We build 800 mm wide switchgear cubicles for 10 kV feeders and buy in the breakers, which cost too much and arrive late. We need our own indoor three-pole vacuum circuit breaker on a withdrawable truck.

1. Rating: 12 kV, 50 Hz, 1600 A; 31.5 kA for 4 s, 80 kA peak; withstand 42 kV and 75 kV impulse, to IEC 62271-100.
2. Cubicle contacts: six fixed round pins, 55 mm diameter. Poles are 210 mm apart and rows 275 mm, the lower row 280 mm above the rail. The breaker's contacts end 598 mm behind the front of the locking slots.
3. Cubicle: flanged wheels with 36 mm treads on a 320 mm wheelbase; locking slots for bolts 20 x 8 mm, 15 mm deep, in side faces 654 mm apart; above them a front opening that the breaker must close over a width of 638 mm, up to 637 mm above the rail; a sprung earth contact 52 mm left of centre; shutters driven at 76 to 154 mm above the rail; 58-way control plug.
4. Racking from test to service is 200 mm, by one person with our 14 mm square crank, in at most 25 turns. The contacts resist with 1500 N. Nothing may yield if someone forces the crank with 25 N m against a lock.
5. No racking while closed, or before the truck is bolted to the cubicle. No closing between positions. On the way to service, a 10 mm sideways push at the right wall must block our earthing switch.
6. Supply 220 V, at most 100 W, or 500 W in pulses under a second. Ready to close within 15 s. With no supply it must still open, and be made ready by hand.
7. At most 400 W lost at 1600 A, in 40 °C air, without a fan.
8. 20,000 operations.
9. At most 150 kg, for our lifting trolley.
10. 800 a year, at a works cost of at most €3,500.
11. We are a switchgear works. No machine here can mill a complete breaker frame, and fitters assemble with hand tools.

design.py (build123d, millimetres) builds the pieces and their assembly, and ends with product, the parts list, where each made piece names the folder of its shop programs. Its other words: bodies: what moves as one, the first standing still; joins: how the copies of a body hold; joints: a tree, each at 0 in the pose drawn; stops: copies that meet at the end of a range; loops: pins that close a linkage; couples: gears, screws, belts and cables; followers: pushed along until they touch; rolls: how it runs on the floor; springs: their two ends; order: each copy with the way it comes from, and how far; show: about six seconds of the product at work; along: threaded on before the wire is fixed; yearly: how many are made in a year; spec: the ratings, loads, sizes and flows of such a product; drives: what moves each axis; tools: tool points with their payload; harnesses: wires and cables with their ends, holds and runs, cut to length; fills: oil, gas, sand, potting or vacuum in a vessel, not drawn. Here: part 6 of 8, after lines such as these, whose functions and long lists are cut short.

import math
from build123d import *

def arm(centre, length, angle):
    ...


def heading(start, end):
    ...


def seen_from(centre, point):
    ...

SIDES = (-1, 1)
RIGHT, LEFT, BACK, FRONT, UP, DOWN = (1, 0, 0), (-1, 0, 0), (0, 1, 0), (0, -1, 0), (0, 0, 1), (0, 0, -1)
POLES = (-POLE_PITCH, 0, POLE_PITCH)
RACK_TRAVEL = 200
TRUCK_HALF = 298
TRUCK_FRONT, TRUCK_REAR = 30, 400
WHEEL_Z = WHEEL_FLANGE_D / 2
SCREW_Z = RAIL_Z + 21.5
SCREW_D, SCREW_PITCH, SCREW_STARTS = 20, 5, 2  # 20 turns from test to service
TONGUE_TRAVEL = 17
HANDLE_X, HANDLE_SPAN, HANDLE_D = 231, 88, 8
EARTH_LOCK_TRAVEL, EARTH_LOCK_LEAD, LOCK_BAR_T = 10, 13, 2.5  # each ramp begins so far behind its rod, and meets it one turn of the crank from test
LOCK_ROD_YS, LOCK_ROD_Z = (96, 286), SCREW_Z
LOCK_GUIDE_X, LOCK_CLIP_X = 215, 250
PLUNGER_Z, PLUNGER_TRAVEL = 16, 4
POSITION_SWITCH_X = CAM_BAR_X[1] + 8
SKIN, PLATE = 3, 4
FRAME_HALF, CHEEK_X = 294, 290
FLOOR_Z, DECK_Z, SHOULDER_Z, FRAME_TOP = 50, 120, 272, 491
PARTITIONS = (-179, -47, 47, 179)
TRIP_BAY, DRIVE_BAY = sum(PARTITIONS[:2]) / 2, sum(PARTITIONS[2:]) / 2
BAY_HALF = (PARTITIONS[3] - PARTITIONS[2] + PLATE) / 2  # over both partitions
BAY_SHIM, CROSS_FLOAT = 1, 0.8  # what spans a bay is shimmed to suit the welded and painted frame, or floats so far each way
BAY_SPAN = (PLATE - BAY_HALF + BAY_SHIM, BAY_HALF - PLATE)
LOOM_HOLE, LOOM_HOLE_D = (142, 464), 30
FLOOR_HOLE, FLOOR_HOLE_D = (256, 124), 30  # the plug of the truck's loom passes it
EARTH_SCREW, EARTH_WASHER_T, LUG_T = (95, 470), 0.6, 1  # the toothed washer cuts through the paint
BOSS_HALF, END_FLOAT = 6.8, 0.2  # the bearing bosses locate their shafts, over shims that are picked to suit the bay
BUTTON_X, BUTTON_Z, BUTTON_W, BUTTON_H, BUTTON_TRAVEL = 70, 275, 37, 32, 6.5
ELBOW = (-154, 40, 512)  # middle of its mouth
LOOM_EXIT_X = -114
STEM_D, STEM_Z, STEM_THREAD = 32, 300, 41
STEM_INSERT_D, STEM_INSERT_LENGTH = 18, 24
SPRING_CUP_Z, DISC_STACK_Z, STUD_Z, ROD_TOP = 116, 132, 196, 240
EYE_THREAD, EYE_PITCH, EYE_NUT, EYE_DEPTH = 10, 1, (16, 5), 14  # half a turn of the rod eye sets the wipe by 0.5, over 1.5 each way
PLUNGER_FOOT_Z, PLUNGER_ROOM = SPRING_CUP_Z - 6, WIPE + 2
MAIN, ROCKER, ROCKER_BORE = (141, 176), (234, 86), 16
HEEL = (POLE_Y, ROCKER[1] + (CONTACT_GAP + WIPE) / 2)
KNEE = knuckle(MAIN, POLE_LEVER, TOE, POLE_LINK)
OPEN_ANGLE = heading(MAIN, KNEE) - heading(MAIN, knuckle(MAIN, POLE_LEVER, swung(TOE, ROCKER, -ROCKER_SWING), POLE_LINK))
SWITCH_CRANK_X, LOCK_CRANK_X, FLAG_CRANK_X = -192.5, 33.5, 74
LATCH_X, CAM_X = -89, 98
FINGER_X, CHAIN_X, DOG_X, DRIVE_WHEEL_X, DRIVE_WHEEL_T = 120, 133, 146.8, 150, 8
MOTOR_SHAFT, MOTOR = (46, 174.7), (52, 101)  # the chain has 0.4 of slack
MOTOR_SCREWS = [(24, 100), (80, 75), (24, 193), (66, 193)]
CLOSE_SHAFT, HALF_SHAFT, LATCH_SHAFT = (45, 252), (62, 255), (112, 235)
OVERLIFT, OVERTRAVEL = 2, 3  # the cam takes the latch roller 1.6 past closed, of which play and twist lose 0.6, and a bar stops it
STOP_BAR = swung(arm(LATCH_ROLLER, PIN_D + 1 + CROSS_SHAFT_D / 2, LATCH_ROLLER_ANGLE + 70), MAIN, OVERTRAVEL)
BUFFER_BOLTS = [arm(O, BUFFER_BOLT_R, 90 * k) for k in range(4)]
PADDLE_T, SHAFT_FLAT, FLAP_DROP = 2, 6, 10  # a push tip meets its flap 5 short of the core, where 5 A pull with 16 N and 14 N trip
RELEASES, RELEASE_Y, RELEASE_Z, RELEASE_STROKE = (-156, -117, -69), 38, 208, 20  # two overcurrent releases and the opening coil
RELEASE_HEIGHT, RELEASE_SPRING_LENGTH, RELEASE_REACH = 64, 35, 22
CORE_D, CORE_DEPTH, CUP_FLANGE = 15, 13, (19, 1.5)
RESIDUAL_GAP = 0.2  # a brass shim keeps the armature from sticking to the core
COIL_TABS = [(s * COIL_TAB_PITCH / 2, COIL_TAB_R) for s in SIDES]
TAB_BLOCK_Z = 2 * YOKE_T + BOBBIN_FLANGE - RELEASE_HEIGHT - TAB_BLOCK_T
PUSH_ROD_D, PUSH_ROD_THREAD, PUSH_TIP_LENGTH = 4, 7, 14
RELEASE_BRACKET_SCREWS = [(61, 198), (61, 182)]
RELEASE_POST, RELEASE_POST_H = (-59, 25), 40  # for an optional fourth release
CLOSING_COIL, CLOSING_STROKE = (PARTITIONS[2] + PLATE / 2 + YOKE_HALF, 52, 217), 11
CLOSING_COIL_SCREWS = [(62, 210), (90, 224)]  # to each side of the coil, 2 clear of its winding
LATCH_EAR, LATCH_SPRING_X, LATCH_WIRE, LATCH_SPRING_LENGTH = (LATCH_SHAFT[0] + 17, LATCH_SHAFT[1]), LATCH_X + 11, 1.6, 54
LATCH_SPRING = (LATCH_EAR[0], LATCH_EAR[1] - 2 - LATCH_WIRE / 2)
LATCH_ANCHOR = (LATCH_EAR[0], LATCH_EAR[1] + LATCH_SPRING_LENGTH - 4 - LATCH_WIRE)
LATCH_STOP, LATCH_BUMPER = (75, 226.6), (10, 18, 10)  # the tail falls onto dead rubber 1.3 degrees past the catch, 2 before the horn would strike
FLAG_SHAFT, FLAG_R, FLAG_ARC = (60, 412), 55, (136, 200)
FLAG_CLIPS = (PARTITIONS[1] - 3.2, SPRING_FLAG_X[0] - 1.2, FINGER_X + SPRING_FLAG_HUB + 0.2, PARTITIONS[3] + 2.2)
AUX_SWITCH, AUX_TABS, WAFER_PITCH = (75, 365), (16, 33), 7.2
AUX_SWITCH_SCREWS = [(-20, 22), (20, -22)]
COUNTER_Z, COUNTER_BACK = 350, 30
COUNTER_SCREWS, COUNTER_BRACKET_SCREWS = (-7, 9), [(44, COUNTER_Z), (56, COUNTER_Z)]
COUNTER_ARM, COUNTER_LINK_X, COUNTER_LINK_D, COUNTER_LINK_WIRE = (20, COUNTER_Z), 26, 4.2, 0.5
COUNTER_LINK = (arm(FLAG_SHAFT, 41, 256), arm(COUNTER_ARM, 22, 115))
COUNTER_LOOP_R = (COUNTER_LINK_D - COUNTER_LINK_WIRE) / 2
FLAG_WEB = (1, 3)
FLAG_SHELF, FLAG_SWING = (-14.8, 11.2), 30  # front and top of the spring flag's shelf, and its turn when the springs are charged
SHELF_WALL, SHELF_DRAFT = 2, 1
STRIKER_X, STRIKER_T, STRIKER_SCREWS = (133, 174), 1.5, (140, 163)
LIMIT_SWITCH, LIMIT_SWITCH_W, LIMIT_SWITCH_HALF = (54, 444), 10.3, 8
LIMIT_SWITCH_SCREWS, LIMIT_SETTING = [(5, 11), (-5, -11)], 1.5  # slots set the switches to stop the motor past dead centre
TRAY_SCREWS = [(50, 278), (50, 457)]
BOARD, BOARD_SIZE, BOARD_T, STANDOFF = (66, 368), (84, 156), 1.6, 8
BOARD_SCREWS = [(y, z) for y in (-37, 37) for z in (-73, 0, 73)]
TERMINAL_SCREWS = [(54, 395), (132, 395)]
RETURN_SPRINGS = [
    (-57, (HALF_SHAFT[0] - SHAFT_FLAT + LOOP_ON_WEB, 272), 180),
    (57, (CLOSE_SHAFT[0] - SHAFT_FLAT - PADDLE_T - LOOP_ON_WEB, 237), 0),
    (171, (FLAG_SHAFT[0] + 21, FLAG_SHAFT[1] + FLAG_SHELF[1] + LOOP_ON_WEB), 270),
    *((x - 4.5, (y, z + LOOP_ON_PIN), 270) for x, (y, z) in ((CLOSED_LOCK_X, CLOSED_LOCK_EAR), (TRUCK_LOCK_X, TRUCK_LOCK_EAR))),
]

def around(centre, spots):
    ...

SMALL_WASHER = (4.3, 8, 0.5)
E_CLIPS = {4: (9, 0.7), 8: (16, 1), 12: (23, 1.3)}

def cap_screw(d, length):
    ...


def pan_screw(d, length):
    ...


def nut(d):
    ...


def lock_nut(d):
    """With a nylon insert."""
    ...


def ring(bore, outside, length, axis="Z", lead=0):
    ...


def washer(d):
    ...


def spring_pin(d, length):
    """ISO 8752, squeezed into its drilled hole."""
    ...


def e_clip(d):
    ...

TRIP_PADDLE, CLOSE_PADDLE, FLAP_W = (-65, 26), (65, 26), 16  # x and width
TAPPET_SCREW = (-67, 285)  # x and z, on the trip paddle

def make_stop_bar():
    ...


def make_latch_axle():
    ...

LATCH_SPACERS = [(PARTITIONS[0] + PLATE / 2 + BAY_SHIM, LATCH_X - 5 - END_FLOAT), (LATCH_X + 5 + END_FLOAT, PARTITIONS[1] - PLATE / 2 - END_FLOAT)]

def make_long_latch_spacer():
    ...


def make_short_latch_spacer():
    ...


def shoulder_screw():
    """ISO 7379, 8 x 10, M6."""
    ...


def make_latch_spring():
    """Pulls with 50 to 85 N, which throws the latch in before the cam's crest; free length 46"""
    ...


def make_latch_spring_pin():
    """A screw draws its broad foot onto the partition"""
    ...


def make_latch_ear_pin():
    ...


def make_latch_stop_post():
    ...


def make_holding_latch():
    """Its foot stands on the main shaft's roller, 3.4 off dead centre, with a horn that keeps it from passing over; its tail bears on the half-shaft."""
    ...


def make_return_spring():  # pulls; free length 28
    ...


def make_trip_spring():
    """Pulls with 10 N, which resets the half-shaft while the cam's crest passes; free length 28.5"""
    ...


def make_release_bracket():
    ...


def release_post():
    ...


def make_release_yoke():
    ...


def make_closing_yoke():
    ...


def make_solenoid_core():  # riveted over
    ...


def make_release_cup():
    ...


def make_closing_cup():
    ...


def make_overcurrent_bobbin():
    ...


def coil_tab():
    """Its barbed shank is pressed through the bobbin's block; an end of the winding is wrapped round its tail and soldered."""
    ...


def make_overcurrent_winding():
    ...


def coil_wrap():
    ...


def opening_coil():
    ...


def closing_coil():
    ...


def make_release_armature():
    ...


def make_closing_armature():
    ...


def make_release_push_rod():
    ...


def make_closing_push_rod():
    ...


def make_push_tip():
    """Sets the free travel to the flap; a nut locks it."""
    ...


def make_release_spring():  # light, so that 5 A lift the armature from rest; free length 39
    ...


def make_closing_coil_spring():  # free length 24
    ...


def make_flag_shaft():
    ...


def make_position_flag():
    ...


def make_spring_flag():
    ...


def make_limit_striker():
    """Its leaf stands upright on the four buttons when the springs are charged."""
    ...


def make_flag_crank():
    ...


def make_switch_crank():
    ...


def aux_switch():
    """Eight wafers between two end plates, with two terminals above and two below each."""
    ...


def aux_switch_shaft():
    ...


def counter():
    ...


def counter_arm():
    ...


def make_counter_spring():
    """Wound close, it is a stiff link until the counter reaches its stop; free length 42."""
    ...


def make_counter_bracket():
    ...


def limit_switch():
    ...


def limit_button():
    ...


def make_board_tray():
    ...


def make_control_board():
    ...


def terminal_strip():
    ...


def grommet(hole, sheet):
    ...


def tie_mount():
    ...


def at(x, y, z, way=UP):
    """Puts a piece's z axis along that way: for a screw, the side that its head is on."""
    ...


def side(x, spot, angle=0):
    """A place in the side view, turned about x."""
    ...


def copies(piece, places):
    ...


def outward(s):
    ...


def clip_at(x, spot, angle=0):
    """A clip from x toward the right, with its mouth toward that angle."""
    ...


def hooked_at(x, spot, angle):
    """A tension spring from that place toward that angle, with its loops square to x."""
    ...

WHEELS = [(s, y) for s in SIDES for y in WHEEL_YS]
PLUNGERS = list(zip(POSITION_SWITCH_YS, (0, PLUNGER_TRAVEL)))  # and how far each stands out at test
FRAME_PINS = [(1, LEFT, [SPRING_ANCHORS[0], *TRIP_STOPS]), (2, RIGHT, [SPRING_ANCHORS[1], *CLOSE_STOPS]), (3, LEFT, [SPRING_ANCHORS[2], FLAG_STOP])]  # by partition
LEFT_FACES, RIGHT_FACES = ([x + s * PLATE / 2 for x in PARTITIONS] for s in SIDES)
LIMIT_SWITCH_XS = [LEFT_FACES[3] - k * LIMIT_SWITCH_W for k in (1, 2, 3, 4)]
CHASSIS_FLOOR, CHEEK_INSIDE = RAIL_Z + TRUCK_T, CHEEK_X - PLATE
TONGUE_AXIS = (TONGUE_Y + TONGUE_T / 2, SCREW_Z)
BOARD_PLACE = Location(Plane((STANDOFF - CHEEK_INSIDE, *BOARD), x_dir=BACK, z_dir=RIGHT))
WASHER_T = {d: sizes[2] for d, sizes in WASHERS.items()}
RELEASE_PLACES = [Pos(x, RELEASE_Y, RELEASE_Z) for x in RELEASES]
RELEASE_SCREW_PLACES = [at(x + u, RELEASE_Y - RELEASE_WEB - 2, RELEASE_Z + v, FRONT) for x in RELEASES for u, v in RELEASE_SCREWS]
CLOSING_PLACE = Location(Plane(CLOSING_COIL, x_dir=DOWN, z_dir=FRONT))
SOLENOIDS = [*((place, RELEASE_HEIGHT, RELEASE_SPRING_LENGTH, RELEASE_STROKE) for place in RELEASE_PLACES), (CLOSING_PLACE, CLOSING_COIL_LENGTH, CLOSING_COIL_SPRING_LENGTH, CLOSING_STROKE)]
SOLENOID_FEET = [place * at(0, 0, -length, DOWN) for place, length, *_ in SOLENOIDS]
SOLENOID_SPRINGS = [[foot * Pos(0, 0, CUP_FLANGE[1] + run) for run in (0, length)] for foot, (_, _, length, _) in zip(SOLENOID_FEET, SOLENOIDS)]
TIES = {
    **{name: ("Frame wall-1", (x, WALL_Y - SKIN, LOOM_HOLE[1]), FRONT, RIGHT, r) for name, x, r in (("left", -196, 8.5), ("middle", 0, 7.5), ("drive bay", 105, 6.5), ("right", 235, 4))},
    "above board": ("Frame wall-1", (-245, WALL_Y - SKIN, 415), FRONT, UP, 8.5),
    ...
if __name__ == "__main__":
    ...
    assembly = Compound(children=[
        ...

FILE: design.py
        at(TAPPET_SCREW[0], HALF_SHAFT[0] - SHAFT_FLAT - PADDLE_T, TAPPET_SCREW[1], FRONT) * pan_screw(3, 6),  # Tappet screw-1
        at(TAPPET_SCREW[0], HALF_SHAFT[0] - SHAFT_FLAT, TAPPET_SCREW[1], BACK) * nut(3),  # Tappet nut-1
        *copies(cap_screw(4, 10), [at(x, y - SHAFT_FLAT - PADDLE_T, z, FRONT) for x, (y, z) in ((CLOSE_PADDLE[0], CLOSE_SHAFT), (RELEASES[0], HALF_SHAFT), (RELEASES[1], HALF_SHAFT), (TRIP_PADDLE[0], HALF_SHAFT))]),  # Paddle screw
        side(TRIP_BAY, LATCH_SHAFT) * make_latch_axle(),  # Latch axle-1
        side(TRIP_BAY, STOP_BAR) * make_stop_bar(),  # Stop bar-1
        *copies(ring(8, 16, BAY_SHIM), [at(RIGHT_FACES[0], *spot, RIGHT) for spot in (LATCH_SHAFT, STOP_BAR)]),  # Bar shim
        *copies(cap_screw(6, 16), [at(TRIP_BAY + s * BAY_HALF, *STOP_BAR, outward(s)) for s in SIDES]),  # Bar screw
        *copies(shoulder_screw(), [at(TRIP_BAY + s * BAY_HALF, *LATCH_SHAFT, outward(s)) for s in SIDES]),  # Axle screw
        side(LATCH_X, LATCH_SHAFT) * make_holding_latch(),  # Holding latch-1
        at(LATCH_X + 5, *LATCH_EAR, RIGHT) * make_latch_ear_pin(),  # Latch ear pin-1
        clip_at(LATCH_X - 5 - END_FLOAT - E_CLIPS[4][1], LATCH_EAR, 180) * e_clip(4),  # Ear pin clip-1
        side(LATCH_SPACERS[0][0], LATCH_SHAFT) * make_long_latch_spacer(),  # Long latch spacer-1
        side(LATCH_SPACERS[1][0], LATCH_SHAFT) * make_short_latch_spacer(),  # Short latch spacer-1
        hooked_at(LATCH_SPRING_X, LATCH_SPRING, 90) * make_latch_spring(),  # Latch spring-1
        hooked_at(*RETURN_SPRINGS[0]) * make_trip_spring(),  # Trip spring-1
        *copies(make_return_spring(), [hooked_at(*place) for place in RETURN_SPRINGS[1:]]),  # Return spring
        *copies(spring_pin(4, 16), [at(PARTITIONS[k] - way[0] * PLATE / 2, *spot, way) for k, way, spots in FRAME_PINS for spot in spots]),  # Frame pin
        at(LEFT_FACES[1], *LATCH_ANCHOR, LEFT) * make_latch_spring_pin(),  # Latch spring pin-1
        at(RIGHT_FACES[1], *LATCH_ANCHOR, RIGHT) * cap_screw(6, 16),  # Latch pin screw-1
        at(LEFT_FACES[1], *LATCH_STOP, LEFT) * make_latch_stop_post(),  # Latch stop post-1
        at(RIGHT_FACES[1], *LATCH_STOP, RIGHT) * cap_screw(8, 20),  # Latch stop screw-1
        at(LATCH_X - LATCH_BUMPER[2] / 2, *LATCH_STOP, RIGHT) * ring(*LATCH_BUMPER),  # Latch bumper-1
        Pos(TRIP_BAY, 0, 0) * make_release_bracket(),  # Release bracket-1
        *copies(ring(4.1, 8, BAY_SHIM), [at(RIGHT_FACES[0], *spot, RIGHT) for spot in RELEASE_BRACKET_SCREWS]),  # Bracket shim
        *copies(cap_screw(4, 12), [at(TRIP_BAY + face - 2 * s, *spot, outward(-s)) for s, face in zip(SIDES, BAY_SPAN) for spot in RELEASE_BRACKET_SCREWS]),  # Release bracket screw
        Pos(*RELEASE_POST, FLOOR_Z + SKIN) * release_post(),  # Release post-1

        *copies(make_release_yoke(), RELEASE_PLACES),  # Release yoke
        *copies(make_overcurrent_bobbin(), RELEASE_PLACES[:2]),  # Overcurrent bobbin
        *copies(make_overcurrent_winding(), RELEASE_PLACES[:2]),  # Overcurrent winding
        *copies(coil_wrap(), RELEASE_PLACES[:2]),  # Tape wrap
        *copies(coil_tab(), [place * Pos(*spot, TAB_BLOCK_Z) for place in RELEASE_PLACES[:2] for spot in COIL_TABS]),  # Solder tab
        RELEASE_PLACES[2] * opening_coil(),  # Opening coil-1
        *copies(make_release_cup(), SOLENOID_FEET[:3]),  # Release cup
        *copies(make_release_armature(), RELEASE_PLACES),  # Release armature
        *copies(make_release_push_rod(), RELEASE_PLACES),  # Release push rod
        *copies(make_push_tip(), [place * Pos(0, 0, RELEASE_REACH - PUSH_TIP_LENGTH) for place in RELEASE_PLACES]),  # Push tip
        *copies(nut(4), [place * at(0, 0, RELEASE_REACH - PUSH_TIP_LENGTH, DOWN) for place in RELEASE_PLACES]),  # Push tip nut
        *copies(make_release_spring(), [seat for seat, _ in SOLENOID_SPRINGS[:3]]),  # Release spring
        *copies(ring(*SMALL_WASHER), RELEASE_SCREW_PLACES),  # Release washer
        *copies(pan_screw(4, 5), [place * Pos(0, 0, SMALL_WASHER[2]) for place in RELEASE_SCREW_PLACES]),  # Release screw
        CLOSING_PLACE * make_closing_yoke(),  # Closing yoke-1
        CLOSING_PLACE * closing_coil(),  # Closing coil-1
        SOLENOID_FEET[3] * make_closing_cup(),  # Closing cup-1
        CLOSING_PLACE * make_closing_armature(),  # Closing armature-1
        CLOSING_PLACE * make_closing_push_rod(),  # Closing push rod-1
        SOLENOID_SPRINGS[3][0] * make_closing_coil_spring(),  # Closing coil spring-1
        *copies(washer(4), [at(LEFT_FACES[2], *spot, LEFT) for spot in CLOSING_COIL_SCREWS]),  # Closing coil washer
        *copies(cap_screw(4, 8), [at(LEFT_FACES[2] - WASHER_T[4], *spot, LEFT) for spot in CLOSING_COIL_SCREWS]),  # Closing coil screw
        *copies(make_solenoid_core(), [place for place, *_ in SOLENOIDS]),  # Solenoid core
        *copies(ring(PUSH_ROD_D + 0.1, 8, RESIDUAL_GAP), [place * Pos(0, 0, -CORE_DEPTH - stroke) for place, *_, stroke in SOLENOIDS]),  # Shim washer
        *copies(washer(6), [place * Pos(0, 0, -length) for place, length, *_ in SOLENOIDS]),  # Armature washer
        *copies(e_clip(4), [clip for _, clip in SOLENOID_SPRINGS]),  # Armature clip

        side(0, FLAG_SHAFT) * make_flag_shaft(),  # Flag shaft-1
        *copies(e_clip(8), [clip_at(x, FLAG_SHAFT, 90) for x in FLAG_CLIPS]),  # Flag clip
        side(0, FLAG_SHAFT) * make_position_flag(),  # Position flag-1
        side(FINGER_X, FLAG_SHAFT) * make_spring_flag(),  # Spring flag-1
        side(0, FLAG_SHAFT) * make_limit_striker(),  # Limit striker-1
        *copies(pan_screw(3, 10), [at(x, FLAG_SHAFT[0] + FLAG_SHELF[0] - STRIKER_T, FLAG_SHAFT[1], FRONT) for x in STRIKER_SCREWS]),  # Striker screw
        *copies(lock_nut(3), [at(x, FLAG_SHAFT[0] + FLAG_SHELF[0] + SHELF_WALL + SHELF_DRAFT * (STRIKER_X[1] + 3 - x) / (STRIKER_X[1] - FINGER_X), FLAG_SHAFT[1], BACK) for x in STRIKER_SCREWS]),  # Striker nut
        side(FLAG_CRANK_X, FLAG_SHAFT) * make_flag_crank(),  # Flag crank-1
        side(SWITCH_CRANK_X, AUX_SWITCH) * make_switch_crank(),  # Switch crank-1
        *copies(spring_pin(3, 16), [at(x, y - 8, z, BACK) for x, (y, z) in ((-14, FLAG_SHAFT), (FLAG_CRANK_X + 6, FLAG_SHAFT), (SWITCH_CRANK_X - 4, AUX_SWITCH))]),  # Signal pin
        side(RIGHT_FACES[0], AUX_SWITCH) * aux_switch(),  # Auxiliary switch-1
        side(RIGHT_FACES[0], AUX_SWITCH) * aux_switch_shaft(),  # Auxiliary switch shaft-1
        *copies(cap_screw(4, 10), [at(LEFT_FACES[0], *spot, LEFT) for spot in around(AUX_SWITCH, AUX_SWITCH_SCREWS)]),  # Auxiliary switch screw
        Pos(0, 0, COUNTER_Z) * counter(),  # Counter-1
        side(0, COUNTER_ARM) * counter_arm(),  # Counter arm-1
        hooked_at(COUNTER_LINK_X, arm(COUNTER_LINK[0], -COUNTER_LOOP_R, heading(*COUNTER_LINK)), heading(*COUNTER_LINK)) * make_counter_spring(),  # Counter spring-1
        at(FLAG_WEB[0], *COUNTER_LINK[0], LEFT) * pan_screw(3, 35),  # Flag screw-1
        at(FLAG_WEB[1], *COUNTER_LINK[0], RIGHT) * lock_nut(3),  # Flag nut-1
        *copies(lock_nut(3), [at(COUNTER_LINK_X + s * 2.3, *COUNTER_LINK[0], outward(s)) for s in SIDES]),  # Loop nut
        Pos(0, 0, COUNTER_Z) * make_counter_bracket(),  # Counter bracket-1
        *copies(pan_screw(3, 6), [at(x, COUNTER_BACK + 2, COUNTER_Z, BACK) for x in COUNTER_SCREWS]),  # Counter screw
        *copies(cap_screw(4, 12), [at(RIGHT_FACES[1] + 2, *spot, RIGHT) for spot in COUNTER_BRACKET_SCREWS]),  # Counter bracket screw
        *copies(limit_switch(), [side(x, LIMIT_SWITCH) for x in LIMIT_SWITCH_XS]),  # Limit switch
        *copies(limit_button(), [side(x, LIMIT_SWITCH) for x in LIMIT_SWITCH_XS]),  # Limit button
        *copies(cap_screw(3, 50), [at(LIMIT_SWITCH_XS[-1], *spot, LEFT) for spot in around(LIMIT_SWITCH, LIMIT_SWITCH_SCREWS)]),  # Limit switch screw
        *copies(washer(3), [at(RIGHT_FACES[3], *spot, RIGHT) for spot in around(LIMIT_SWITCH, LIMIT_SWITCH_SCREWS)]),  # Limit switch washer
        *copies(lock_nut(3), [at(RIGHT_FACES[3] + WASHER_T[3], *spot, RIGHT) for spot in around(LIMIT_SWITCH, LIMIT_SWITCH_SCREWS)]),  # Limit switch nut
        side(-CHEEK_INSIDE, BOARD) * make_board_tray(),  # Board tray-1
        *copies(cap_screw(4, 10), [at(2 - CHEEK_INSIDE, *spot, RIGHT) for spot in TRAY_SCREWS]),  # Tray screw
        *copies(ring(3, 4.2, STANDOFF), [at(-CHEEK_INSIDE, *spot, RIGHT) for spot in around(BOARD, BOARD_SCREWS)]),  # Standoff
        BOARD_PLACE * make_control_board(),  # Control board-1
        *copies(pan_screw(3, 6), [BOARD_PLACE * Pos(*spot, BOARD_T) for spot in BOARD_SCREWS]),  # Board screw
        Location((CHEEK_INSIDE, 0, TERMINAL_SCREWS[0][1]), (0, 180, 0)) * terminal_strip(),  # Terminal strip-1
        *copies(pan_screw(4, 10), [at(CHEEK_X, *spot, RIGHT) for spot in TERMINAL_SCREWS]),  # Terminal screw
        *copies(grommet(LOOM_HOLE_D, PLATE), [at(x, *LOOM_HOLE, RIGHT) for x in PARTITIONS]),  # Loom grommet
        at(*FLOOR_HOLE, FLOOR_Z + SKIN / 2) * grommet(FLOOR_HOLE_D, SKIN),  # Floor grommet-1
        *copies(tie_mount(), [at(*spot, way) for _, spot, way, _, _ in TIES.values()]),  # Tie mount
        at(RIGHT_FACES[3], *EARTH_SCREW, RIGHT) * ring(5.3, 10, EARTH_WASHER_T),  # Earth lock washer-1
        at(RIGHT_FACES[3] + EARTH_WASHER_T + LUG_T, *EARTH_SCREW, RIGHT) * pan_screw(5, 8),  # Earth screw-1
    ])


# The product

THREE = (1, 2, 3)
PHASES = list(zip(THREE, "ABC", POLES))
PARTITION_NAMES = [f"Partition {letter}-1" for letter in "ABCD"]
CAM_BOSSES = ["Backstop boss-1", "Cam bearing boss-1"]
CHEEK_NAMES = ["Left cheek-1", "Right cheek-1"]
BLADE_NAMES = ["Left lock blade-1", "Right lock blade-1"]
# Each solenoid's joint, the first word and the number of its copies, and its winding
SOLENOID_UNITS = [
    ("overcurrent release 1", "Release", 1, "Overcurrent winding-1"), ("overcurrent release 2", "Release", 2, "Overcurrent winding-2"),
    ("opening release", "Release", 3, "Opening coil-1"), ("closing release", "Closing", 1, "Closing coil-1"),
]


def each(piece, count, first=1):
    return [f"{piece}-{k}" for k in range(first, first + count)]


def nth(piece, count, k):
    """The k-th set of count copies."""
    return each(piece, count, count * (k - 1) + 1)


def of(k, *pieces):
    return [f"{piece}-{k}" for piece in pieces]


def made(material, finish, *pieces, **more):
    return {piece: {"folder": piece.lower().replace(" ", "_"), "material": material, "finish": finish, **more} for piece in pieces}


def bought(name, *pieces, **more):
    return {piece: {"bought": name, **more} for piece in pieces}


def plated(name, *pieces):
    return bought(name, *pieces, finish=ZINC)


def thread(d, pitch, start, way, length, male=False):
    return {"male": male, "d": d, "pitch": pitch, "from": start, "to": tuple(Vector(start) + Vector(way) * length)}


def rod_thread(level, way, male=False):
    return thread(PUSH_ROD_D, 0.7, (0, 0, level), way, PUSH_ROD_THREAD, male)


def joint(kind, name, point, axis, limits=None, on="frame", **more):
    return {"name": name, "type": kind, "on": on, "moves": name, "at": point, "axis": axis, **({"range": limits} if limits else {}), **more}


def pivot(name, x, spot, limits=None, on="frame", axis=RIGHT, **more):
    return joint("hinge", name, (x, *spot), axis, limits, on, **more)


def follows(name, toward, *between):
    return {"joint": name, "between": between, "toward": toward}


def stop(name, level, *between):
    return {"joint": name, "at": level, "between": between}


def spring(copy, first, start, second, end):
    return {"copy": copy, "from": [first, start], "to": [second, end]}


def put(names, way=None, travel=0, **how):
    return {"put": [names] if isinstance(names, str) else names, **({"from": way, "travel": travel} if way else {}), **how}


def group(name, *steps):
    return {"group": name, "steps": list(steps)}


def pinned(pin, k, way, travel=45):
    return [put(f"{pin}-{k}", way, travel), put(f"{pin} clip-{k}", FRONT, 15)]


S235, DC01, C45, CASE_STEEL, FREE_STEEL = "mild steel S235", "steel DC01", "steel C45", "case-hardening steel 16MnCr5", "free-cutting steel 11SMnPb30"
S355, TEMPERED, BRONZE, COPPER, STAINLESS = "structural steel S355", "alloy steel 42CrMo4", "bronze CuSn12", "copper ETP", "stainless steel 304"
GREY, ZINC, BLACK, EPOXY_RED, SILVER, PLUG_GREY = "#c9d0d8 paint", "zinc steel", "blackened steel", "#741416 plastic", "silver", "#a3a59c plastic"
MOTOR_UNIT = "DC gear motor 220 V 70 W, 14 rpm, 30 N m, with one-way output clutch"
PLUG_UNIT = "58-way control plug with hood and locking lever"
BUFFER_UNIT = "hydraulic buffer 32 x 85, stroke 5, spring return"
POSITION_UNIT = "plunger position switch 2 NO 250 V 10 A"
LIMIT_UNIT = "DC micro switch with magnetic blow-out, V3 size 28 x 16 x 10.3, 250 V DC 5 A"  # for the 1.7 A of the closing coil; polarised, with plus on its common
AUX_UNIT = "rotary auxiliary switch 8 NO 8 NC 250 V 10 A, 45 degree throw"
COUNTER_UNIT = "mechanical stroke counter, 5 digits, spring return"

PIECES = {
    # Truck
    **made(S235, ZINC, "Chassis", "Seat bar", "Beam end", "Tongue guide", "Earth pad", "Tail plate", "Lock ramp", "Lock guide", "Loom shelf"),
    **made(S355, ZINC, "Beam", "Beam stiffener", "Beam flat", "Earth lock bar", "Cam bar guide", "Push rod guide", "Cam bar", "Switch cam", "Nut bracket", "Lock jaw", "Tongue", "Tongue catch", "Left lock blade", "Right lock blade"),
    **made(TEMPERED, ZINC, "Lock push rod", "Lock guide rod"),
    **made(C45, ZINC, "Wheel", "Wheel axle", "Screw housing", "Lead screw"),
    **made(FREE_STEEL, ZINC, "Stop ring", "Guide sleeve", "Latch spring pin", "Latch ear pin", "Latch stop post"),
    **made(S235, "chrome", "Handle"),
    **made(BRONZE, "bronze", "Thrust washer", "Lead nut"),
    **made(COPPER, SILVER, "Earth shoe"),
    **made("spring steel", BLACK, "Tongue spring", "Lock spring"),
    **bought("wrapped plain bush PAP 2020 P10", "Wheel bush", material="bronze", finish="bronze", grams=15),
    **bought(POSITION_UNIT, "Position switch", finish="black plastic", grams=90),
    **bought(POSITION_UNIT, "Position plunger", finish=ZINC, grams=8),
    # Frame, guards and cover
    **made(S235, GREY, "Frame floor", "Frame wall", "Left cheek", "Right cheek", "Partition A", "Partition B", "Partition C", "Partition D", "Main bearing boss", "Cam bearing boss", "Backstop boss", "Brake lug", "Frame pad", "Rocker lug", "Anchor lug", "Buffer rib"),
    **made(S235, ZINC, "Shutter spacer", "Left shutter bracket", "Right shutter bracket"),
    **made(DC01, GREY, "Left strip", "Right strip", "Shield", "Plug lock bracket", "Front cover"),
    **made(DC01, "#eceef3 paint", "Board tray"),
    **made("ABS V0", "#eceef3 plastic", "Fascia"),
    **made("ABS V0", "#b41c2c plastic", "Open button", "Position flag"),
    **made("ABS V0", "#3c8a45 plastic", "Close button"),
    **made("ABS V0", "#ec7434 plastic", "Spring flag"),
    **made("aluminium 5052-H32", "aluminium", "Rating plate", "Warning plate"),
    **made(STAINLESS, "stainless steel", "Button spring", "Release spring", "Closing coil spring", "Return spring", "Trip spring", "Dog spring"),
    **made(STAINLESS, "stainless steel", "Counter spring", flexible=True),
    **bought("snap-in blanking plug 48", "Blanking plug", material="LDPE", finish="#c8cacf plastic", grams=5, flexible=True),
    **bought("weld nut DIN 929 M6", "Cover nut", "Roof nut", material="steel", finish=GREY, grams=3, threads=[thread(6, 1, (0, 0, 0), UP, 5)]),
    **bought("weld nut DIN 929 M8", "Weld nut", material="steel", finish=GREY, grams=6, threads=[thread(8, 1.25, (0, 0, 0), UP, 6.5)]),
    # Poles
    **made("cast epoxy", EPOXY_RED, "Pole tube", "Arm sleeve", "Drive rod"),
    **made("PBT-GF30 V0", EPOXY_RED, "Dust cap"),
    **made("brass C360", "brass", "Tube insert"),
    **made(COPPER, SILVER, "Terminal seat", "Contact arm", "Tulip finger", "Stem clamp"),
    **made("laminated busbar copper", SILVER, "Flexible link"),
    **made("aluminium A356", SILVER, "Upper bracket", "Lower bracket"),
    **made(STAINLESS, "stainless steel", "Star plate", "End cap", "Vapour shield", "Bellows shield", "Contact support", "Pressure plate"),
    **made("nickel alloy Kovar", "stainless steel", "Seal ring"),
    **made("stainless steel 316L", "stainless steel", "Bellows"),
    **made("ceramic Al2O3", "white ceramic", "Envelope"),
    **made("copper OFHC", "copper", "Fixed stem", "Moving stem", "Contact cup"),  # the stems' outer ends are silvered once the bottle is sealed
    **made(STAINLESS, "stainless steel", "Stem insert", threads=[thread(12, 1.75, (0, 0, 0), UP, STEM_INSERT_LENGTH)]),
    **made("copper-chromium contact", "copper", "Contact disc"),
    **made("PBT-GF30 V0", "#e6e0cc plastic", "Stem guide"),
    **made(C45, ZINC, "Rod stud", threads=[thread(12, 1.75, (0, 0, STEM_Z + 22 - STUD_Z), DOWN, 55, male=True)]),
    **made(C45, ZINC, "Spring cup", threads=[thread(42, 1.5, (0, 0, 0), UP, 11)]),
    **made(C45, ZINC, "Cup nut", threads=[thread(42, 1.5, (0, 0, 0), UP, 8, male=True)]),
    **made(C45, ZINC, "Rod plunger", threads=[thread(EYE_THREAD, EYE_PITCH, (0, 0, 0), UP, EYE_DEPTH + 3.5)]),
    **made(C45, ZINC, "Rod eye", threads=[thread(EYE_THREAD, EYE_PITCH, (0, 0, PLUNGER_FOOT_Z + EYE_DEPTH - HEEL[1]), DOWN, 19.5, male=True)]),
    **bought("thin nut ISO 8675 M10 x 1", "Eye nut", material="steel", finish=ZINC, grams=5, threads=[thread(EYE_THREAD, EYE_PITCH, (0, 0, 0), UP, EYE_NUT[1])]),
    **bought("disc spring stack, 16 x DIN 2093 A 31.5, 3200 N", "Contact spring", material="spring steel", finish=BLACK, grams=126),
    **bought("ORING 50x2", "Sleeve ring", material="silicone"),
    **bought("getter ring 68 x 56, zirconium alloy on nickel strip", "Getter", material="steel", finish="stainless steel", grams=4),
    **bought("garter spring 5 x 1.1, free ring 65, non-magnetic stainless", "Garter spring", material="stainless steel", finish="stainless steel", grams=17, flexible=True),
    # Mechanism
    **made(TEMPERED, BLACK, "Main shaft", "Cam shaft", "Crank pin", "Latch axle"),
    **made(CASE_STEEL, "brass", "Journal A", "Journal B", "Journal C", "Journal D", "Cam journal", "Wheel journal"),
    **made(S235, "brass", "End sleeve", "Lever gap sleeve", "Roller gap sleeve", "Cam spacer", "Link spacer"),
    **made(S355, ZINC, "Pole lever", "Latch lever", "Drive lever", "Signal crank", "Pole link", "Drive link", "Follower plate", "Lock link", "Close paddle", "Paddle pin"),
    **made(S235, ZINC, "Spring hook", "Switch rod", "Flag rod", "Flag finger", "Flag crank", "Switch crank", "Closed lock plate", "Truck lock plate", "Long latch spacer", "Short latch spacer"),
    **made("aluminium 5052-H32", "aluminium", "Trip flap", "Trip paddle"),  # light, so that the half-shaft resets quickly
    **made(DC01, ZINC, "Release bracket", "Counter bracket", "Limit striker"),
    **made(C45, ZINC, "Rocker plate", "Anchor pin", "Rod pin", "Lift pin", "Rocker hub", "Rocker shaft", "Follower hub", "Follower shaft", "Closing shaft", "Half shaft", "Stop bar", "Flag shaft", "Release bar", "Worm"),
    **made(CASE_STEEL, BLACK, "Link pin", "Roller pin", "Roller", "Stop roller", "Cam", "Drive dog", "Wheel stud", "Roller stud"),
    **made(CASE_STEEL, ZINC, "Closing latch", "Holding latch"),
    **made(C45, BLACK, "Chain wheel", "Motor sprocket", "Drive wheel", "Spring crank", "Spring roller"),
    **made(BRONZE, "bronze", "Worm wheel", "Worm bush", "Shaft bush"),
    **made("aluminium 6061-T6", "aluminium", "Worm box"),
    **made("spring steel", BLACK, "Opening spring", "Closing spring", "Latch spring"),
    **bought("rubber sleeve 10 x 18 x 10, FKM 75 Shore A, rebound under 10%", "Latch bumper", material="rubber FKM", finish="black rubber"),
    **bought("wrapped plain bush PAP 1210 P10", "Spring roller bush", material="bronze", finish="bronze", grams=3),
    **bought("needle bearing HK3512", "Main bearing", material="steel", grams=27),
    **bought("needle bearing HK3012", "Cam bearing", material="steel", grams=23),
    **bought("needle bearing HK1015", "Roller bearing", material="steel", grams=6),
    **bought("needle bearing HK0908", "Stop roller bearing", material="steel", grams=3),
    **bought("roller clutch bearing HFL2026", "Roller clutch", material="steel", grams=30),
    **bought("roller clutch bearing HFL3030", "Backstop", material="steel", grams=51),
    **made(BRONZE, "bronze", "Backstop sleeve"),
    **made(S355, BLACK, "Brake collar"),
    **bought("disc spring stack, 6 x DIN 2093 18 x 8.2 x 1, 1200 N", "Brake spring", material="spring steel", finish=BLACK, grams=9),
    **bought("roller chain 08B-1, 44 links", "Chain", material="steel", finish=BLACK, grams=390),
    **bought(BUFFER_UNIT, "Buffer body", finish=ZINC, grams=420, threads=[thread(5, 0.8, (*spot, 0), UP, 5) for spot in BUFFER_BOLTS]),
    **bought(BUFFER_UNIT, "Buffer rod", finish="chrome", grams=65),
    **bought(MOTOR_UNIT, "Gear motor", finish="aluminium", grams=2600, threads=[thread(6, 1, (0, *seen_from(MOTOR_SHAFT, spot)), RIGHT, 12) for spot in MOTOR_SCREWS]),

    **bought(MOTOR_UNIT, "Motor shaft", finish=BLACK, grams=250),
    # Releases, indication and control
    **made(DC01, ZINC, "Release yoke", "Closing yoke"),
    **made(S235, ZINC, "Solenoid core", set=True),
    **made(FREE_STEEL, ZINC, "Release cup", "Closing cup"),
    **made(FREE_STEEL, ZINC, "Release armature", threads=[rod_thread(-CORE_DEPTH - RELEASE_STROKE, DOWN)]),
    **made(FREE_STEEL, ZINC, "Closing armature", threads=[rod_thread(-CORE_DEPTH - CLOSING_STROKE, DOWN)]),
    **made(STAINLESS, "stainless steel", "Release push rod", threads=[rod_thread(-CORE_DEPTH - RELEASE_STROKE, DOWN, True), rod_thread(RELEASE_REACH - PUSH_TIP_LENGTH, UP, True)]),
    **made(STAINLESS, "stainless steel", "Closing push rod", threads=[rod_thread(-CORE_DEPTH - CLOSING_STROKE, DOWN, True)]),
    **made("brass C360", "brass", "Push tip", threads=[rod_thread(0, UP)]),
    **made("PBT-GF30 V0", "black plastic", "Overcurrent bobbin"),
    **made("copper winding", "copper", "Overcurrent winding"),
    **bought("glass-cloth insulating tape 50 x 0.2, two turns", "Tape wrap", material="fabric", finish="black plastic", grams=2),
    **bought("press-in solder tab DIN 46244 6.3 x 0.8, tinned", "Solder tab", material="brass", finish="tin"),
    **bought("breaker trip coil 220 V DC 368 W pulse duty, 25.4 x 58, tabs 6.3", "Opening coil", finish="black plastic", grams=75),
    **bought("breaker closing coil 220 V DC 368 W pulse duty, 25.4 x 42, tabs 6.3", "Closing coil", finish="black plastic", grams=50),
    **bought("brass shim washer 4 x 8 x 0.2", "Shim washer", material="brass", finish="brass"),
    **bought("nylon washer 6.4 x 12 x 1.6", "Armature washer", material="PA6", finish="#e6e0cc plastic"),
    **bought(AUX_UNIT, "Auxiliary switch", finish="#d9dcd6 plastic", grams=380, threads=[thread(4, 0.7, (0, *spot), RIGHT, 8) for spot in AUX_SWITCH_SCREWS]),
    **bought(AUX_UNIT, "Auxiliary switch shaft", finish=ZINC, grams=25),
    **bought(COUNTER_UNIT, "Counter", finish="#44444c plastic", grams=50, threads=[thread(3, 0.5, (x, COUNTER_BACK, 0), FRONT, 6) for x in COUNTER_SCREWS]),
    **bought(COUNTER_UNIT, "Counter arm", finish=ZINC, grams=4),
    **bought(LIMIT_UNIT, "Limit switch", finish="#e4e4e0 plastic", grams=9),
    **bought(LIMIT_UNIT, "Limit button", finish="red plastic", grams=0.2),
    **made("FR4", "green", "Control board"),
    **bought("terminal strip, 10 ways 4 mm2, on rail 15", "Terminal strip", finish="#a9c6a4 plastic", grams=90, threads=[thread(4, 0.7, (0, y, 0), RIGHT, 6) for y, _ in TERMINAL_SCREWS]),
    **bought("grommet 30 x 25, groove 4", "Loom grommet", material="rubber EPDM", finish="black rubber"),
    **bought("grommet 30 x 25, groove 3", "Floor grommet", material="rubber EPDM", finish="black rubber"),
    **bought("self-adhesive cable tie mount 19 x 19", "Tie mount", material="ABS", finish="black plastic"),
    **bought("conduit elbow M32 for hose 34", "Hose elbow", material="PA6", finish=PLUG_GREY, grams=55, threads=[thread(32, 1.5, (LOOM_EXIT_X - ELBOW[0], 0, FRAME_TOP - ELBOW[2]), DOWN, 11, male=True)]),
    **bought("gland lock nut M32 x 1.5", "Elbow nut", material="PA6", finish=PLUG_GREY, grams=5, threads=[thread(32, 1.5, (0, 0, 0), UP, 6)]),
    **bought("corrugated conduit 34, PVC on steel", "Hose", finish="#4d4a45 plastic", grams=220),
    **bought(PLUG_UNIT, "Plug hood", finish=PLUG_GREY, grams=480),
    **bought(PLUG_UNIT, "Plug lever", finish=PLUG_GREY, grams=70),
    # Fasteners. In metal, those without a lock washer or a nylon insert are set with thread-locking compound, as are the push rods and cup nuts
    **plated("ISO4762 M3x50", "Limit switch screw"),
    **plated("ISO4762 M4x8", "Closing coil screw"),
    **plated("ISO4762 M4x10", "Paddle screw", "Auxiliary switch screw", "Tray screw"),
    **plated("ISO4762 M4x12", "Release bar screw", "Release bracket screw", "Counter bracket screw"),
    **plated("ISO4762 M4x16", "Guide screw", "Switch cam screw"),
    **plated("ISO4762 M5x12", "Lead nut screw"),
    **plated("ISO4762 M5x20", "Handle screw"),
    **plated("ISO4762 M6x8", "Strip screw"),
    **plated("ISO4762 M6x10", "Lock bar screw"),
    **plated("ISO4762 M6x12", "Motor screw", "Worm box screw", "Cover screw", "Shield foot screw"),
    **plated("ISO4762 M6x16", "Latch pin screw", "Shield screw", "Bar screw", "Hook screw"),
    **plated("ISO4762 M6x20", "Tail screw"),
    **plated("ISO4762 M8x20", "Latch stop screw", "Housing bolt", "Shutter screw"),
    **plated("ISO4762 M8x30", "Seat screw"),
    **plated("ISO7380 M8x30", "Link screw"),
    **plated("ISO4762 M8x50", "Brake screw"),
    **plated("ISO4017 M6x20", "Clamp bolt"),
    **plated("ISO4762 M8x45", "Clamp screw"),
    **plated("ISO4762 M10x20", "Pole screw"),
    **plated("ISO4762 M12x16", "Frame bolt"),
    **plated("ISO4762 M16x40", "Arm bolt"),
    **plated("ISO4762 M16x60", "Stem bolt"),
    **bought("shoulder screw ISO 7379 8 x 10, M6", "Axle screw", material="steel", finish=BLACK, threads=[thread(6, 1, (0, 0, -10), DOWN, 11, male=True)]),
    **plated("ISO7045 M3x6", "Counter screw", "Board screw", "Tappet screw"),
    **plated("ISO4032 M3", "Tappet nut"),
    **plated("ISO7045 M3x10", "Striker screw"),
    **plated("ISO7045 M3x35", "Flag screw"),
    **plated("ISO7045 M4x5", "Release screw"),
    **plated("ISO7045 M4x10", "Terminal screw"),
    **plated("ISO7045 M4x30", "Position switch screw"),
    **plated("ISO7045 M5x8", "Earth screw"),
    **plated("ISO7045 M5x16", "Cam bar screw"),
    **plated("ISO4762 M10x25", "Earth shoe screw"),
    **plated("TAPPING 2.9x9.5", "Fascia screw"),
    **plated("ISO4017 M5x16", "Buffer bolt"),
    **plated("ISO4017 M6x12", "Tail bolt"),
    **plated("ISO10511 M3", "Loop nut", "Limit switch nut", "Flag nut", "Striker nut"),
    **plated("ISO7040 M6", "Hook nut"),
    **plated("ISO4032 M4", "Push tip nut"),
    **plated("ISO4032 M6", "Shield nut"),
    **plated("ISO4032 M8", "Brake nut", "Housing nut", "Crank nut"),
    **plated("ISO4032 M12", "Axle nut", "Stud nut"),
    **plated("ISO7089 M3", "Limit switch washer"),
    **plated("ISO7089 M4", "Closing coil washer"),
    **bought("small washer ISO 7092 4", "Release washer", material="steel", finish=ZINC),
    **plated("ISO7089 M6", "Tail washer", "Shield washer", "Hook washer"),
    **plated("ISO7089 M8", "Crank washer", "Guide washer"),
    **plated("ISO7089 M10", "Pole washer"),
    **plated("ISO7089 M12", "Axle washer"),
    **bought("conical spring washer DIN 6796 6", "Clamp washer", material="spring steel", finish=ZINC),
    **bought("conical spring washer DIN 6796 8", "Seat washer", "Link washer", material="spring steel", finish=ZINC),
    **bought("conical spring washer DIN 6796 10", "Earth shoe washer", material="spring steel", finish=ZINC),
    **bought("conical spring washer DIN 6796 12", "Stud washer", material="spring steel", finish=ZINC),
    **bought("conical spring washer DIN 6796 16", "Arm washer", "Stem washer", material="spring steel", finish=ZINC),
    **bought("toothed lock washer DIN 6798 A 5.3", "Earth lock washer", material="spring steel", finish=ZINC),
    **bought("toothed lock washer DIN 6798 A 6.4", "Cover washer", "Strip washer", "Shield foot washer", material="spring steel", finish=ZINC),  # they earth the painted guards
    **bought("STANDOFF M3x8", "Standoff"),
    **bought("hexagon spacer M4 x 40, male and female", "Release post", material="steel", finish=ZINC, threads=[thread(4, 0.7, (0, 0, 0), DOWN, 6, male=True)]),
    **plated("DIN6799 4", "Ear pin clip", "Rod pin clip", "Lift pin clip", "Armature clip"),
    **plated("DIN6799 8", "Lock rod clip", "Link pin clip", "Roller pin clip", "Anchor pin clip", "Flag clip"),
    **plated("DIN6799 12", "Rocker shaft clip", "Shaft clip"),
    **bought("shim ring DIN 988 12 x 18 x 1", "Worm shim", material="steel", finish=BLACK),
    **bought("shim ring DIN 988 30 x 42 x 1", "Cam shim", material="steel", finish="steel"),
    **bought("shim ring DIN 988 35 x 45 x 1", "Main shim", material="steel", finish="steel"),
    **bought("shim washer 8 x 16 x 1", "Bar shim", material="steel", finish=BLACK),
    **bought("shim ring DIN 988 4 x 8 x 1", "Bracket shim", material="steel", finish=BLACK),
    **bought("circlip DIN 471 12 x 1", "Worm circlip", material="spring steel", finish=ZINC, flexible=True),
    **bought("circlip DIN 471 30 x 1.5", "Main circlip", material="spring steel", finish=BLACK, flexible=True),
    **bought("spring pin ISO 8752 3 x 12", "Dog pin", "Guide pin", material="spring steel", finish=BLACK),
    **bought("spring pin ISO 8752 3 x 16", "Signal pin", material="spring steel", finish=BLACK),
    **bought("spring pin ISO 8752 4 x 10", "Lock ear pin", material="spring steel", finish=BLACK),
    **bought("spring pin ISO 8752 4 x 16", "Frame pin", material="spring steel", finish=BLACK),
    **bought("spring pin ISO 8752 4 x 20", "Dog anchor", material="spring steel", finish=BLACK),
    **bought("spring pin ISO 8752 4 x 22", "Lock anchor", material="spring steel", finish=BLACK),
    **bought("spring pin ISO 8752 4 x 24", "Hub pin", material="spring steel", finish=BLACK),
    **bought("spring pin ISO 8752 4 x 36", "Crank cross pin", material="spring steel", finish=BLACK),
    **bought("spring pin ISO 8752 5 x 24", "Stop ring pin", material="spring steel", finish=BLACK),
    **bought("spring pin ISO 8752 5 x 30", "Sprocket pin", material="spring steel", finish=BLACK),
}

# Each roller turns on its pin, but is listed with the lever or wheel that carries it
BODIES = {
    "frame": ["Chassis-1"],
    **{f"wheel {k}": of(k, "Wheel", "Wheel bush") for k in (1, 2, 3, 4)},
    "racking": [*of(1, "Beam", "Beam stiffener", "Screw housing", "Cam bar", "Lock ramp", "Cam bar screw", "Switch cam"), *each("Beam flat", 4), *(copy for k in (1, 2) for copy in of(k, "Switch cam screw", "Beam end", "Tongue guide", "Tongue spring", "Housing bolt", "Housing nut", "Thrust washer"))],
    "lead screw": of(1, "Lead screw", "Stop ring", "Stop ring pin"),
    **{f"tongue {k}": [*of(k, "Tongue", "Handle"), blade, *nth("Handle screw", 2, k)] for k, blade in enumerate(BLADE_NAMES, 1)},
    "earth lock": of(1, "Earth lock bar", "Lock push rod", "Lock guide rod") + each("Lock bar screw", 2) + each("Lock rod clip", 2),
    **{f"position switch {k}": of(k, "Position plunger") for k in (1, 2)},
    "main shaft": [
        *of(1, "Main shaft", "Journal A", "Journal B", "Journal C", "Journal D"), *each("Pole lever", 6),
        *(copy for k in THREE for copy in of(k, "End sleeve", "Lever gap sleeve", "Roller gap sleeve", "Signal crank") + of(2 * k - 1, "Link spacer")),
        *(copy for k in (1, 2) for copy in of(k, "Main circlip", "Main shim", "Latch lever", "Drive lever", "Roller", "Roller bearing", "Roller pin", "Roller pin clip")),
        *(copy for k in (1, 5, 9, 13) for copy in of(k, "Link pin", "Link pin clip")),
        *(copy for k in (1, 3) for copy in of(k, "Rod pin", "Rod pin clip")), *of(1, "Lift pin", "Lift pin clip"),
    ],
    **{f"link {phase}": nth("Pole link", 2, k) for k, phase, _ in PHASES},
    **{f"rocker {phase}": [*nth("Rocker plate", 2, k), f"Rocker hub-{k}", f"Link spacer-{2 * k}", *nth("Link pin", 4, k)[1:3], *nth("Link pin clip", 4, k)[1:3]] for k, phase, _ in PHASES},
    **{f"plunger {phase}": of(k, "Rod plunger", "Rod eye", "Eye nut") + of(4 * k, "Link pin", "Link pin clip") for k, phase, _ in PHASES},
    **{f"contact {phase}": nth("Clamp washer", 4, k) + nth("Clamp bolt", 4, k) + of(k, "Moving stem", "Stem insert", "Contact cup", "Contact support", "Contact disc", "Bellows shield", "Stem clamp", "Clamp screw", "Stud washer", "Stud nut", "Drive rod", "Rod stud", "Spring cup", "Cup nut", "Contact spring") for k, phase, _ in PHASES},
    "drive link": each("Drive link", 2),
    "follower": [*each("Follower plate", 2), *of(1, "Follower hub", "Follower shaft", "Hub pin"), *nth("Shaft clip", 2, 1), *of(14, "Link pin", "Link pin clip"), *of(3, "Roller", "Roller bearing")],
    "switch rod": ["Switch rod-1"],
    "auxiliary switch": ["Auxiliary switch shaft-1", "Switch crank-1", "Signal pin-3", *of(2, "Rod pin", "Rod pin clip")],
    "lock link": ["Lock link-1"],
    "flag rod": ["Flag rod-1"],
    "position flag": [*of(1, "Flag shaft", "Position flag", "Flag crank", "Flag screw", "Flag nut"), *each("Loop nut", 2), *each("Signal pin", 2), *each("Flag clip", 4), *of(4, "Rod pin", "Rod pin clip")],
    "counter link": ["Counter spring-1"],
    "counter": ["Counter arm-1"],
    "buffer": ["Buffer rod-1"],
    "cam shaft": [*of(1, "Cam shaft", "Cam shim", "Cam journal", "Cam", "Cam spacer", "Flag finger", "Drive wheel", "Dog spring", "Dog anchor", "Wheel stud", "Roller stud", "Stop roller", "Stop roller bearing"), *(copy for k in (1, 2) for copy in of(k, "Wheel journal", "Spring crank", "Crank cross pin", "Crank pin", "Crank washer", "Crank nut", "Spring roller", "Spring roller bush"))],
    "dog": of(1, "Drive dog", "Dog pin"),
    "chain wheel": ["Chain wheel-1"],
    "motor": of(1, "Motor shaft", "Motor sprocket", "Sprocket pin"),
    "hand worm": ["Worm-1", "Worm shim-1", *each("Worm circlip", 2)],
    "worm wheel": of(1, "Worm wheel", "Roller clutch"),
    "spring flag": of(1, "Spring flag", "Limit striker") + each("Striker screw", 2) + each("Striker nut", 2),
    **{f"limit switch {k}": of(k, "Limit button") for k in (1, 2, 3, 4)},
    "closing latch": [*of(1, "Closing shaft", "Closing latch", "Close paddle", "Paddle pin", "Paddle screw"), "Hub pin-2", *nth("Shaft clip", 2, 2)],
    "closed lock": ["Closed lock plate-1", "Lock ear pin-1"],
    "truck lock": ["Truck lock plate-1", "Lock ear pin-2"],
    "half shaft": [*of(1, "Half shaft", "Trip paddle", "Tappet screw", "Tappet nut"), *each("Trip flap", 2), *each("Paddle screw", 3, 2), *nth("Shaft clip", 2, 3)],
    "holding latch": of(1, "Holding latch", "Latch ear pin", "Ear pin clip"),
    "open button": ["Open button-1"],
    "close button": ["Close button-1"],
    **{name: of(k, "Release armature", "Release push rod", "Push tip", "Push tip nut", "Shim washer", "Armature clip") for name, _, k, _ in SOLENOID_UNITS[:3]},
    "closing release": of(1, "Closing armature", "Closing push rod") + of(4, "Shim washer", "Armature clip"),
    "plug lever": ["Plug lever-1"],
}

JOINS = [
    # MAG fillets and stitches; the stiffener and the lock guides are spot welded, the nuts projection welded
    *(["Beam-1", copy, "weld"] for copy in ["Beam stiffener-1", "Cam bar-1", *each("Beam flat", 4), *each("Beam end", 2), *each("Tongue guide", 2)]),
    *([copy, "Chassis-1", "weld"] for copy in [*each("Lock guide", 2), "Loom shelf-1", "Cam bar guide-1", "Push rod guide-1", "Nut bracket-1", *each("Lock jaw", 2), *each("Seat bar", 2), *each("Tongue catch", 2), *each("Earth pad", 4)]),
    *([jaw, "Nut bracket-1", "weld"] for jaw in each("Lock jaw", 2)),
    ["Cam bar guide-1", "Push rod guide-1", "weld"], ["Lock ramp-1", "Cam bar-1", "weld"], ["Brake lug-1", "Partition C-1", "weld"], ["Paddle pin-1", "Close paddle-1", "weld"],
    *([plate, skin, "weld"] for plate in PARTITION_NAMES + CHEEK_NAMES for skin in ("Frame floor-1", "Frame wall-1")),
    *([copy, "Frame floor-1", "weld"] for copy in ["Frame wall-1", *each("Frame pad", 4), *each("Rocker lug", 4), *each("Anchor lug", 4), *each("Buffer rib", 2), *each("Cover nut", 2)]),
    *([copy, "Frame wall-1", "weld"] for copy in each("Roof nut", 3) + each("Rocker lug", 4)),  # the lugs hang from the deck, just behind its fold
    *([copy, plate, "weld"] for copy, plate in zip(each("Main bearing boss", 4) + CAM_BOSSES, PARTITION_NAMES + PARTITION_NAMES[2:])),
    *([copy, plate, "weld"] for k, plate in enumerate(CHEEK_NAMES, 1) for copy in nth("Weld nut", 2, k)),
    *([*of(k, "Wheel bush", "Wheel"), "press"] for k in (1, 2, 3, 4)),
    *([f"Blanking plug-{k}", plate, "snap"] for k, plate in enumerate(CHEEK_NAMES, 1)),
    *([plate, "Fascia-1", "glue"] for plate in of(1, "Rating plate", "Warning plate")),
    *([f"Tie mount-{k}", plate, "glue"] for k, (plate, *_) in enumerate(TIES.values(), 1)),
    *(["Hose-1", fitting, "snap"] for fitting in of(1, "Hose elbow", "Plug hood")),
    *([f"Pole tube-{k}", insert, "overmould"] for k in THREE for insert in [*nth("Tube insert", 4, k), f"Tube insert-{12 + k}", *nth("Terminal seat", 2, k)]),
    *([*of(k, "Drive rod", insert), "overmould"] for k in THREE for insert in ("Rod stud", "Spring cup")),
    *([*of(k, *pair), "press"] for k in THREE for pair in (("Guide pin", "Lower bracket"), ("Roller bearing", "Roller"))),
    *([*of(k, "Dust cap", "Pole tube"), "snap"] for k in THREE),
    # Each bellows is laser welded to its end cap and to its shield, each getter to its cap; the interrupters are then brazed shut in a vacuum furnace, with silver-copper filler
    *([*of(k, "Bellows", "End cap"), "weld"] for k in THREE),  # the upper cuff is welded vacuum-tight to the bellows shield too; that seam moves, so it stands among the springs
    *([f"Getter-{k}", f"End cap-{k + 3}", "weld"] for k in THREE),
    *([*of(k, *pair), "braze"] for k in THREE for pair in (("Contact disc", "Contact cup"), ("Contact cup", "Moving stem"), ("Bellows shield", "Moving stem"), ("Stem insert", "Moving stem"), ("Seal ring", "Envelope"), ("Vapour shield", "Envelope"))),
    *([*of(k + 3, "Contact disc", "Contact cup"), "braze"] for k in THREE),
    *([f"{upper}-{k + 3}", f"{other}-{k}", "braze"] for k in THREE for upper, other in (("Contact cup", "Fixed stem"), ("End cap", "Fixed stem"), ("Seal ring", "Envelope"))),
    *([*of(k, *pair), "braze"] for k in range(1, 7) for pair in (("End cap", "Seal ring"), ("Contact support", "Contact cup"))),
    *([*of(k, "Main bearing", "Main bearing boss"), "press"] for k in (1, 2, 3, 4)),
    *([*of(1, *pair), "press"] for pair in (("Backstop", "Backstop sleeve"), ("Cam bearing", "Cam bearing boss"), ("Stop roller bearing", "Stop roller"))),
    ["Brake collar-1", "Backstop sleeve-1", "clamp"],
    *([*of(k, *pair), "press"] for k in (1, 2) for pair in (("Crank pin", "Spring crank"), ("Spring roller bush", "Spring roller"), ("Crank cross pin", "Spring crank"))),
    *([copy, f"{kind} yoke-{k}", how] for n, (_, kind, k, _) in enumerate(SOLENOID_UNITS, 1) for copy, how in ((f"Solenoid core-{n}", "stake"), (f"{kind} cup-{k}", "press"))),
    *([*of(k, "Overcurrent winding", "Overcurrent bobbin"), "glue"] for k in (1, 2)),  # wound tight and bonded by its varnish
    *([*of(k, "Tape wrap", "Overcurrent winding"), "glue"] for k in (1, 2)),
    *([tab, f"Overcurrent {piece}-{k}", how] for k in (1, 2) for tab in nth("Solder tab", 2, k) for piece, how in (("bobbin", "press"), ("winding", "solder"))),
    *([f"Rocker hub-{k}", plate, "press"] for k in THREE for plate in nth("Rocker plate", 2, k)),
    *([bush, PARTITION_NAMES[k], "press"] for bush, k in zip(each("Shaft bush", 6), (2, 3, 2, 3, 0, 1))),
    *([pin, PARTITION_NAMES[k], "press"] for pin, k in zip([*each("Frame pin", 8), *each("Lock anchor", 2)], (1, 1, 1, 2, 2, 2, 3, 3, 2, 2))),
    *([copy, seat, "press"] for seat, pressed in {
        "Stop ring-1": ["Stop ring pin-1"], "Lead screw-1": ["Stop ring pin-1"],
        "Follower hub-1": [*each("Follower plate", 2), "Hub pin-1"], "Follower shaft-1": ["Hub pin-1"],
        "Closing latch-1": ["Hub pin-2"], "Closing shaft-1": ["Hub pin-2"],
        "Drive wheel-1": of(1, "Wheel stud", "Roller stud", "Dog anchor"), "Cam shaft-1": each("Crank cross pin", 2),
        "Motor sprocket-1": ["Sprocket pin-1"], "Motor shaft-1": ["Sprocket pin-1"],
        "Worm wheel-1": ["Roller clutch-1"], "Worm box-1": each("Worm bush", 2),
        "Position flag-1": ["Signal pin-1"], "Flag crank-1": ["Signal pin-2"], "Flag shaft-1": each("Signal pin", 2),
        "Switch crank-1": ["Signal pin-3"], "Auxiliary switch shaft-1": ["Signal pin-3"],
        "Drive dog-1": ["Dog pin-1"], "Board tray-1": each("Standoff", 6),
        "Closed lock plate-1": ["Lock ear pin-1"], "Truck lock plate-1": ["Lock ear pin-2"],
    }.items() for copy in pressed),
]

RACKING_TURN = 360 * RACK_TRAVEL / SCREW_PITCH / SCREW_STARTS
TRIPPED = {"open button": BUTTON_TRAVEL}
OPENED = {**TRIPPED, "main shaft": -OPEN_ANGLE}

JOINTS = [
    *(pivot(f"wheel {k}", s * (TRUCK_HALF + 10), (y, WHEEL_Z)) for k, (s, y) in enumerate(WHEELS, 1)),
    joint("slide", "racking", (0, TRUCK_FRONT, SCREW_Z), FRONT, (0, RACK_TRAVEL)),  # in the cubicle the beam stands and the breaker runs back from it
    joint("hinge", "lead screw", (0, -15, SCREW_Z), BACK, (0, RACKING_TURN), "racking", after=OPENED),
    *(joint("slide", f"tongue {k}", (s * HANDLE_X, *TONGUE_AXIS), outward(-s), (0, TONGUE_TRAVEL), "racking") for k, s in enumerate(SIDES, 1)),
    joint("slide", "earth lock", (LOCK_CLIP_X, LOCK_ROD_YS[0], LOCK_ROD_Z), RIGHT, (0, EARTH_LOCK_TRAVEL)),
    *(joint("slide", f"position switch {k}", (POSITION_SWITCH_X, y, PLUNGER_Z), LEFT, (-out, PLUNGER_TRAVEL - out)) for k, (y, out) in enumerate(PLUNGERS, 1)),
    pivot("main shaft", 0, MAIN, (-OPEN_ANGLE, OVERTRAVEL), after=TRIPPED),
    *(pivot(f"link {phase}", x, KNEE, on="main shaft") for _, phase, x in PHASES),
    *(pivot(f"rocker {phase}", x, ROCKER) for _, phase, x in PHASES),
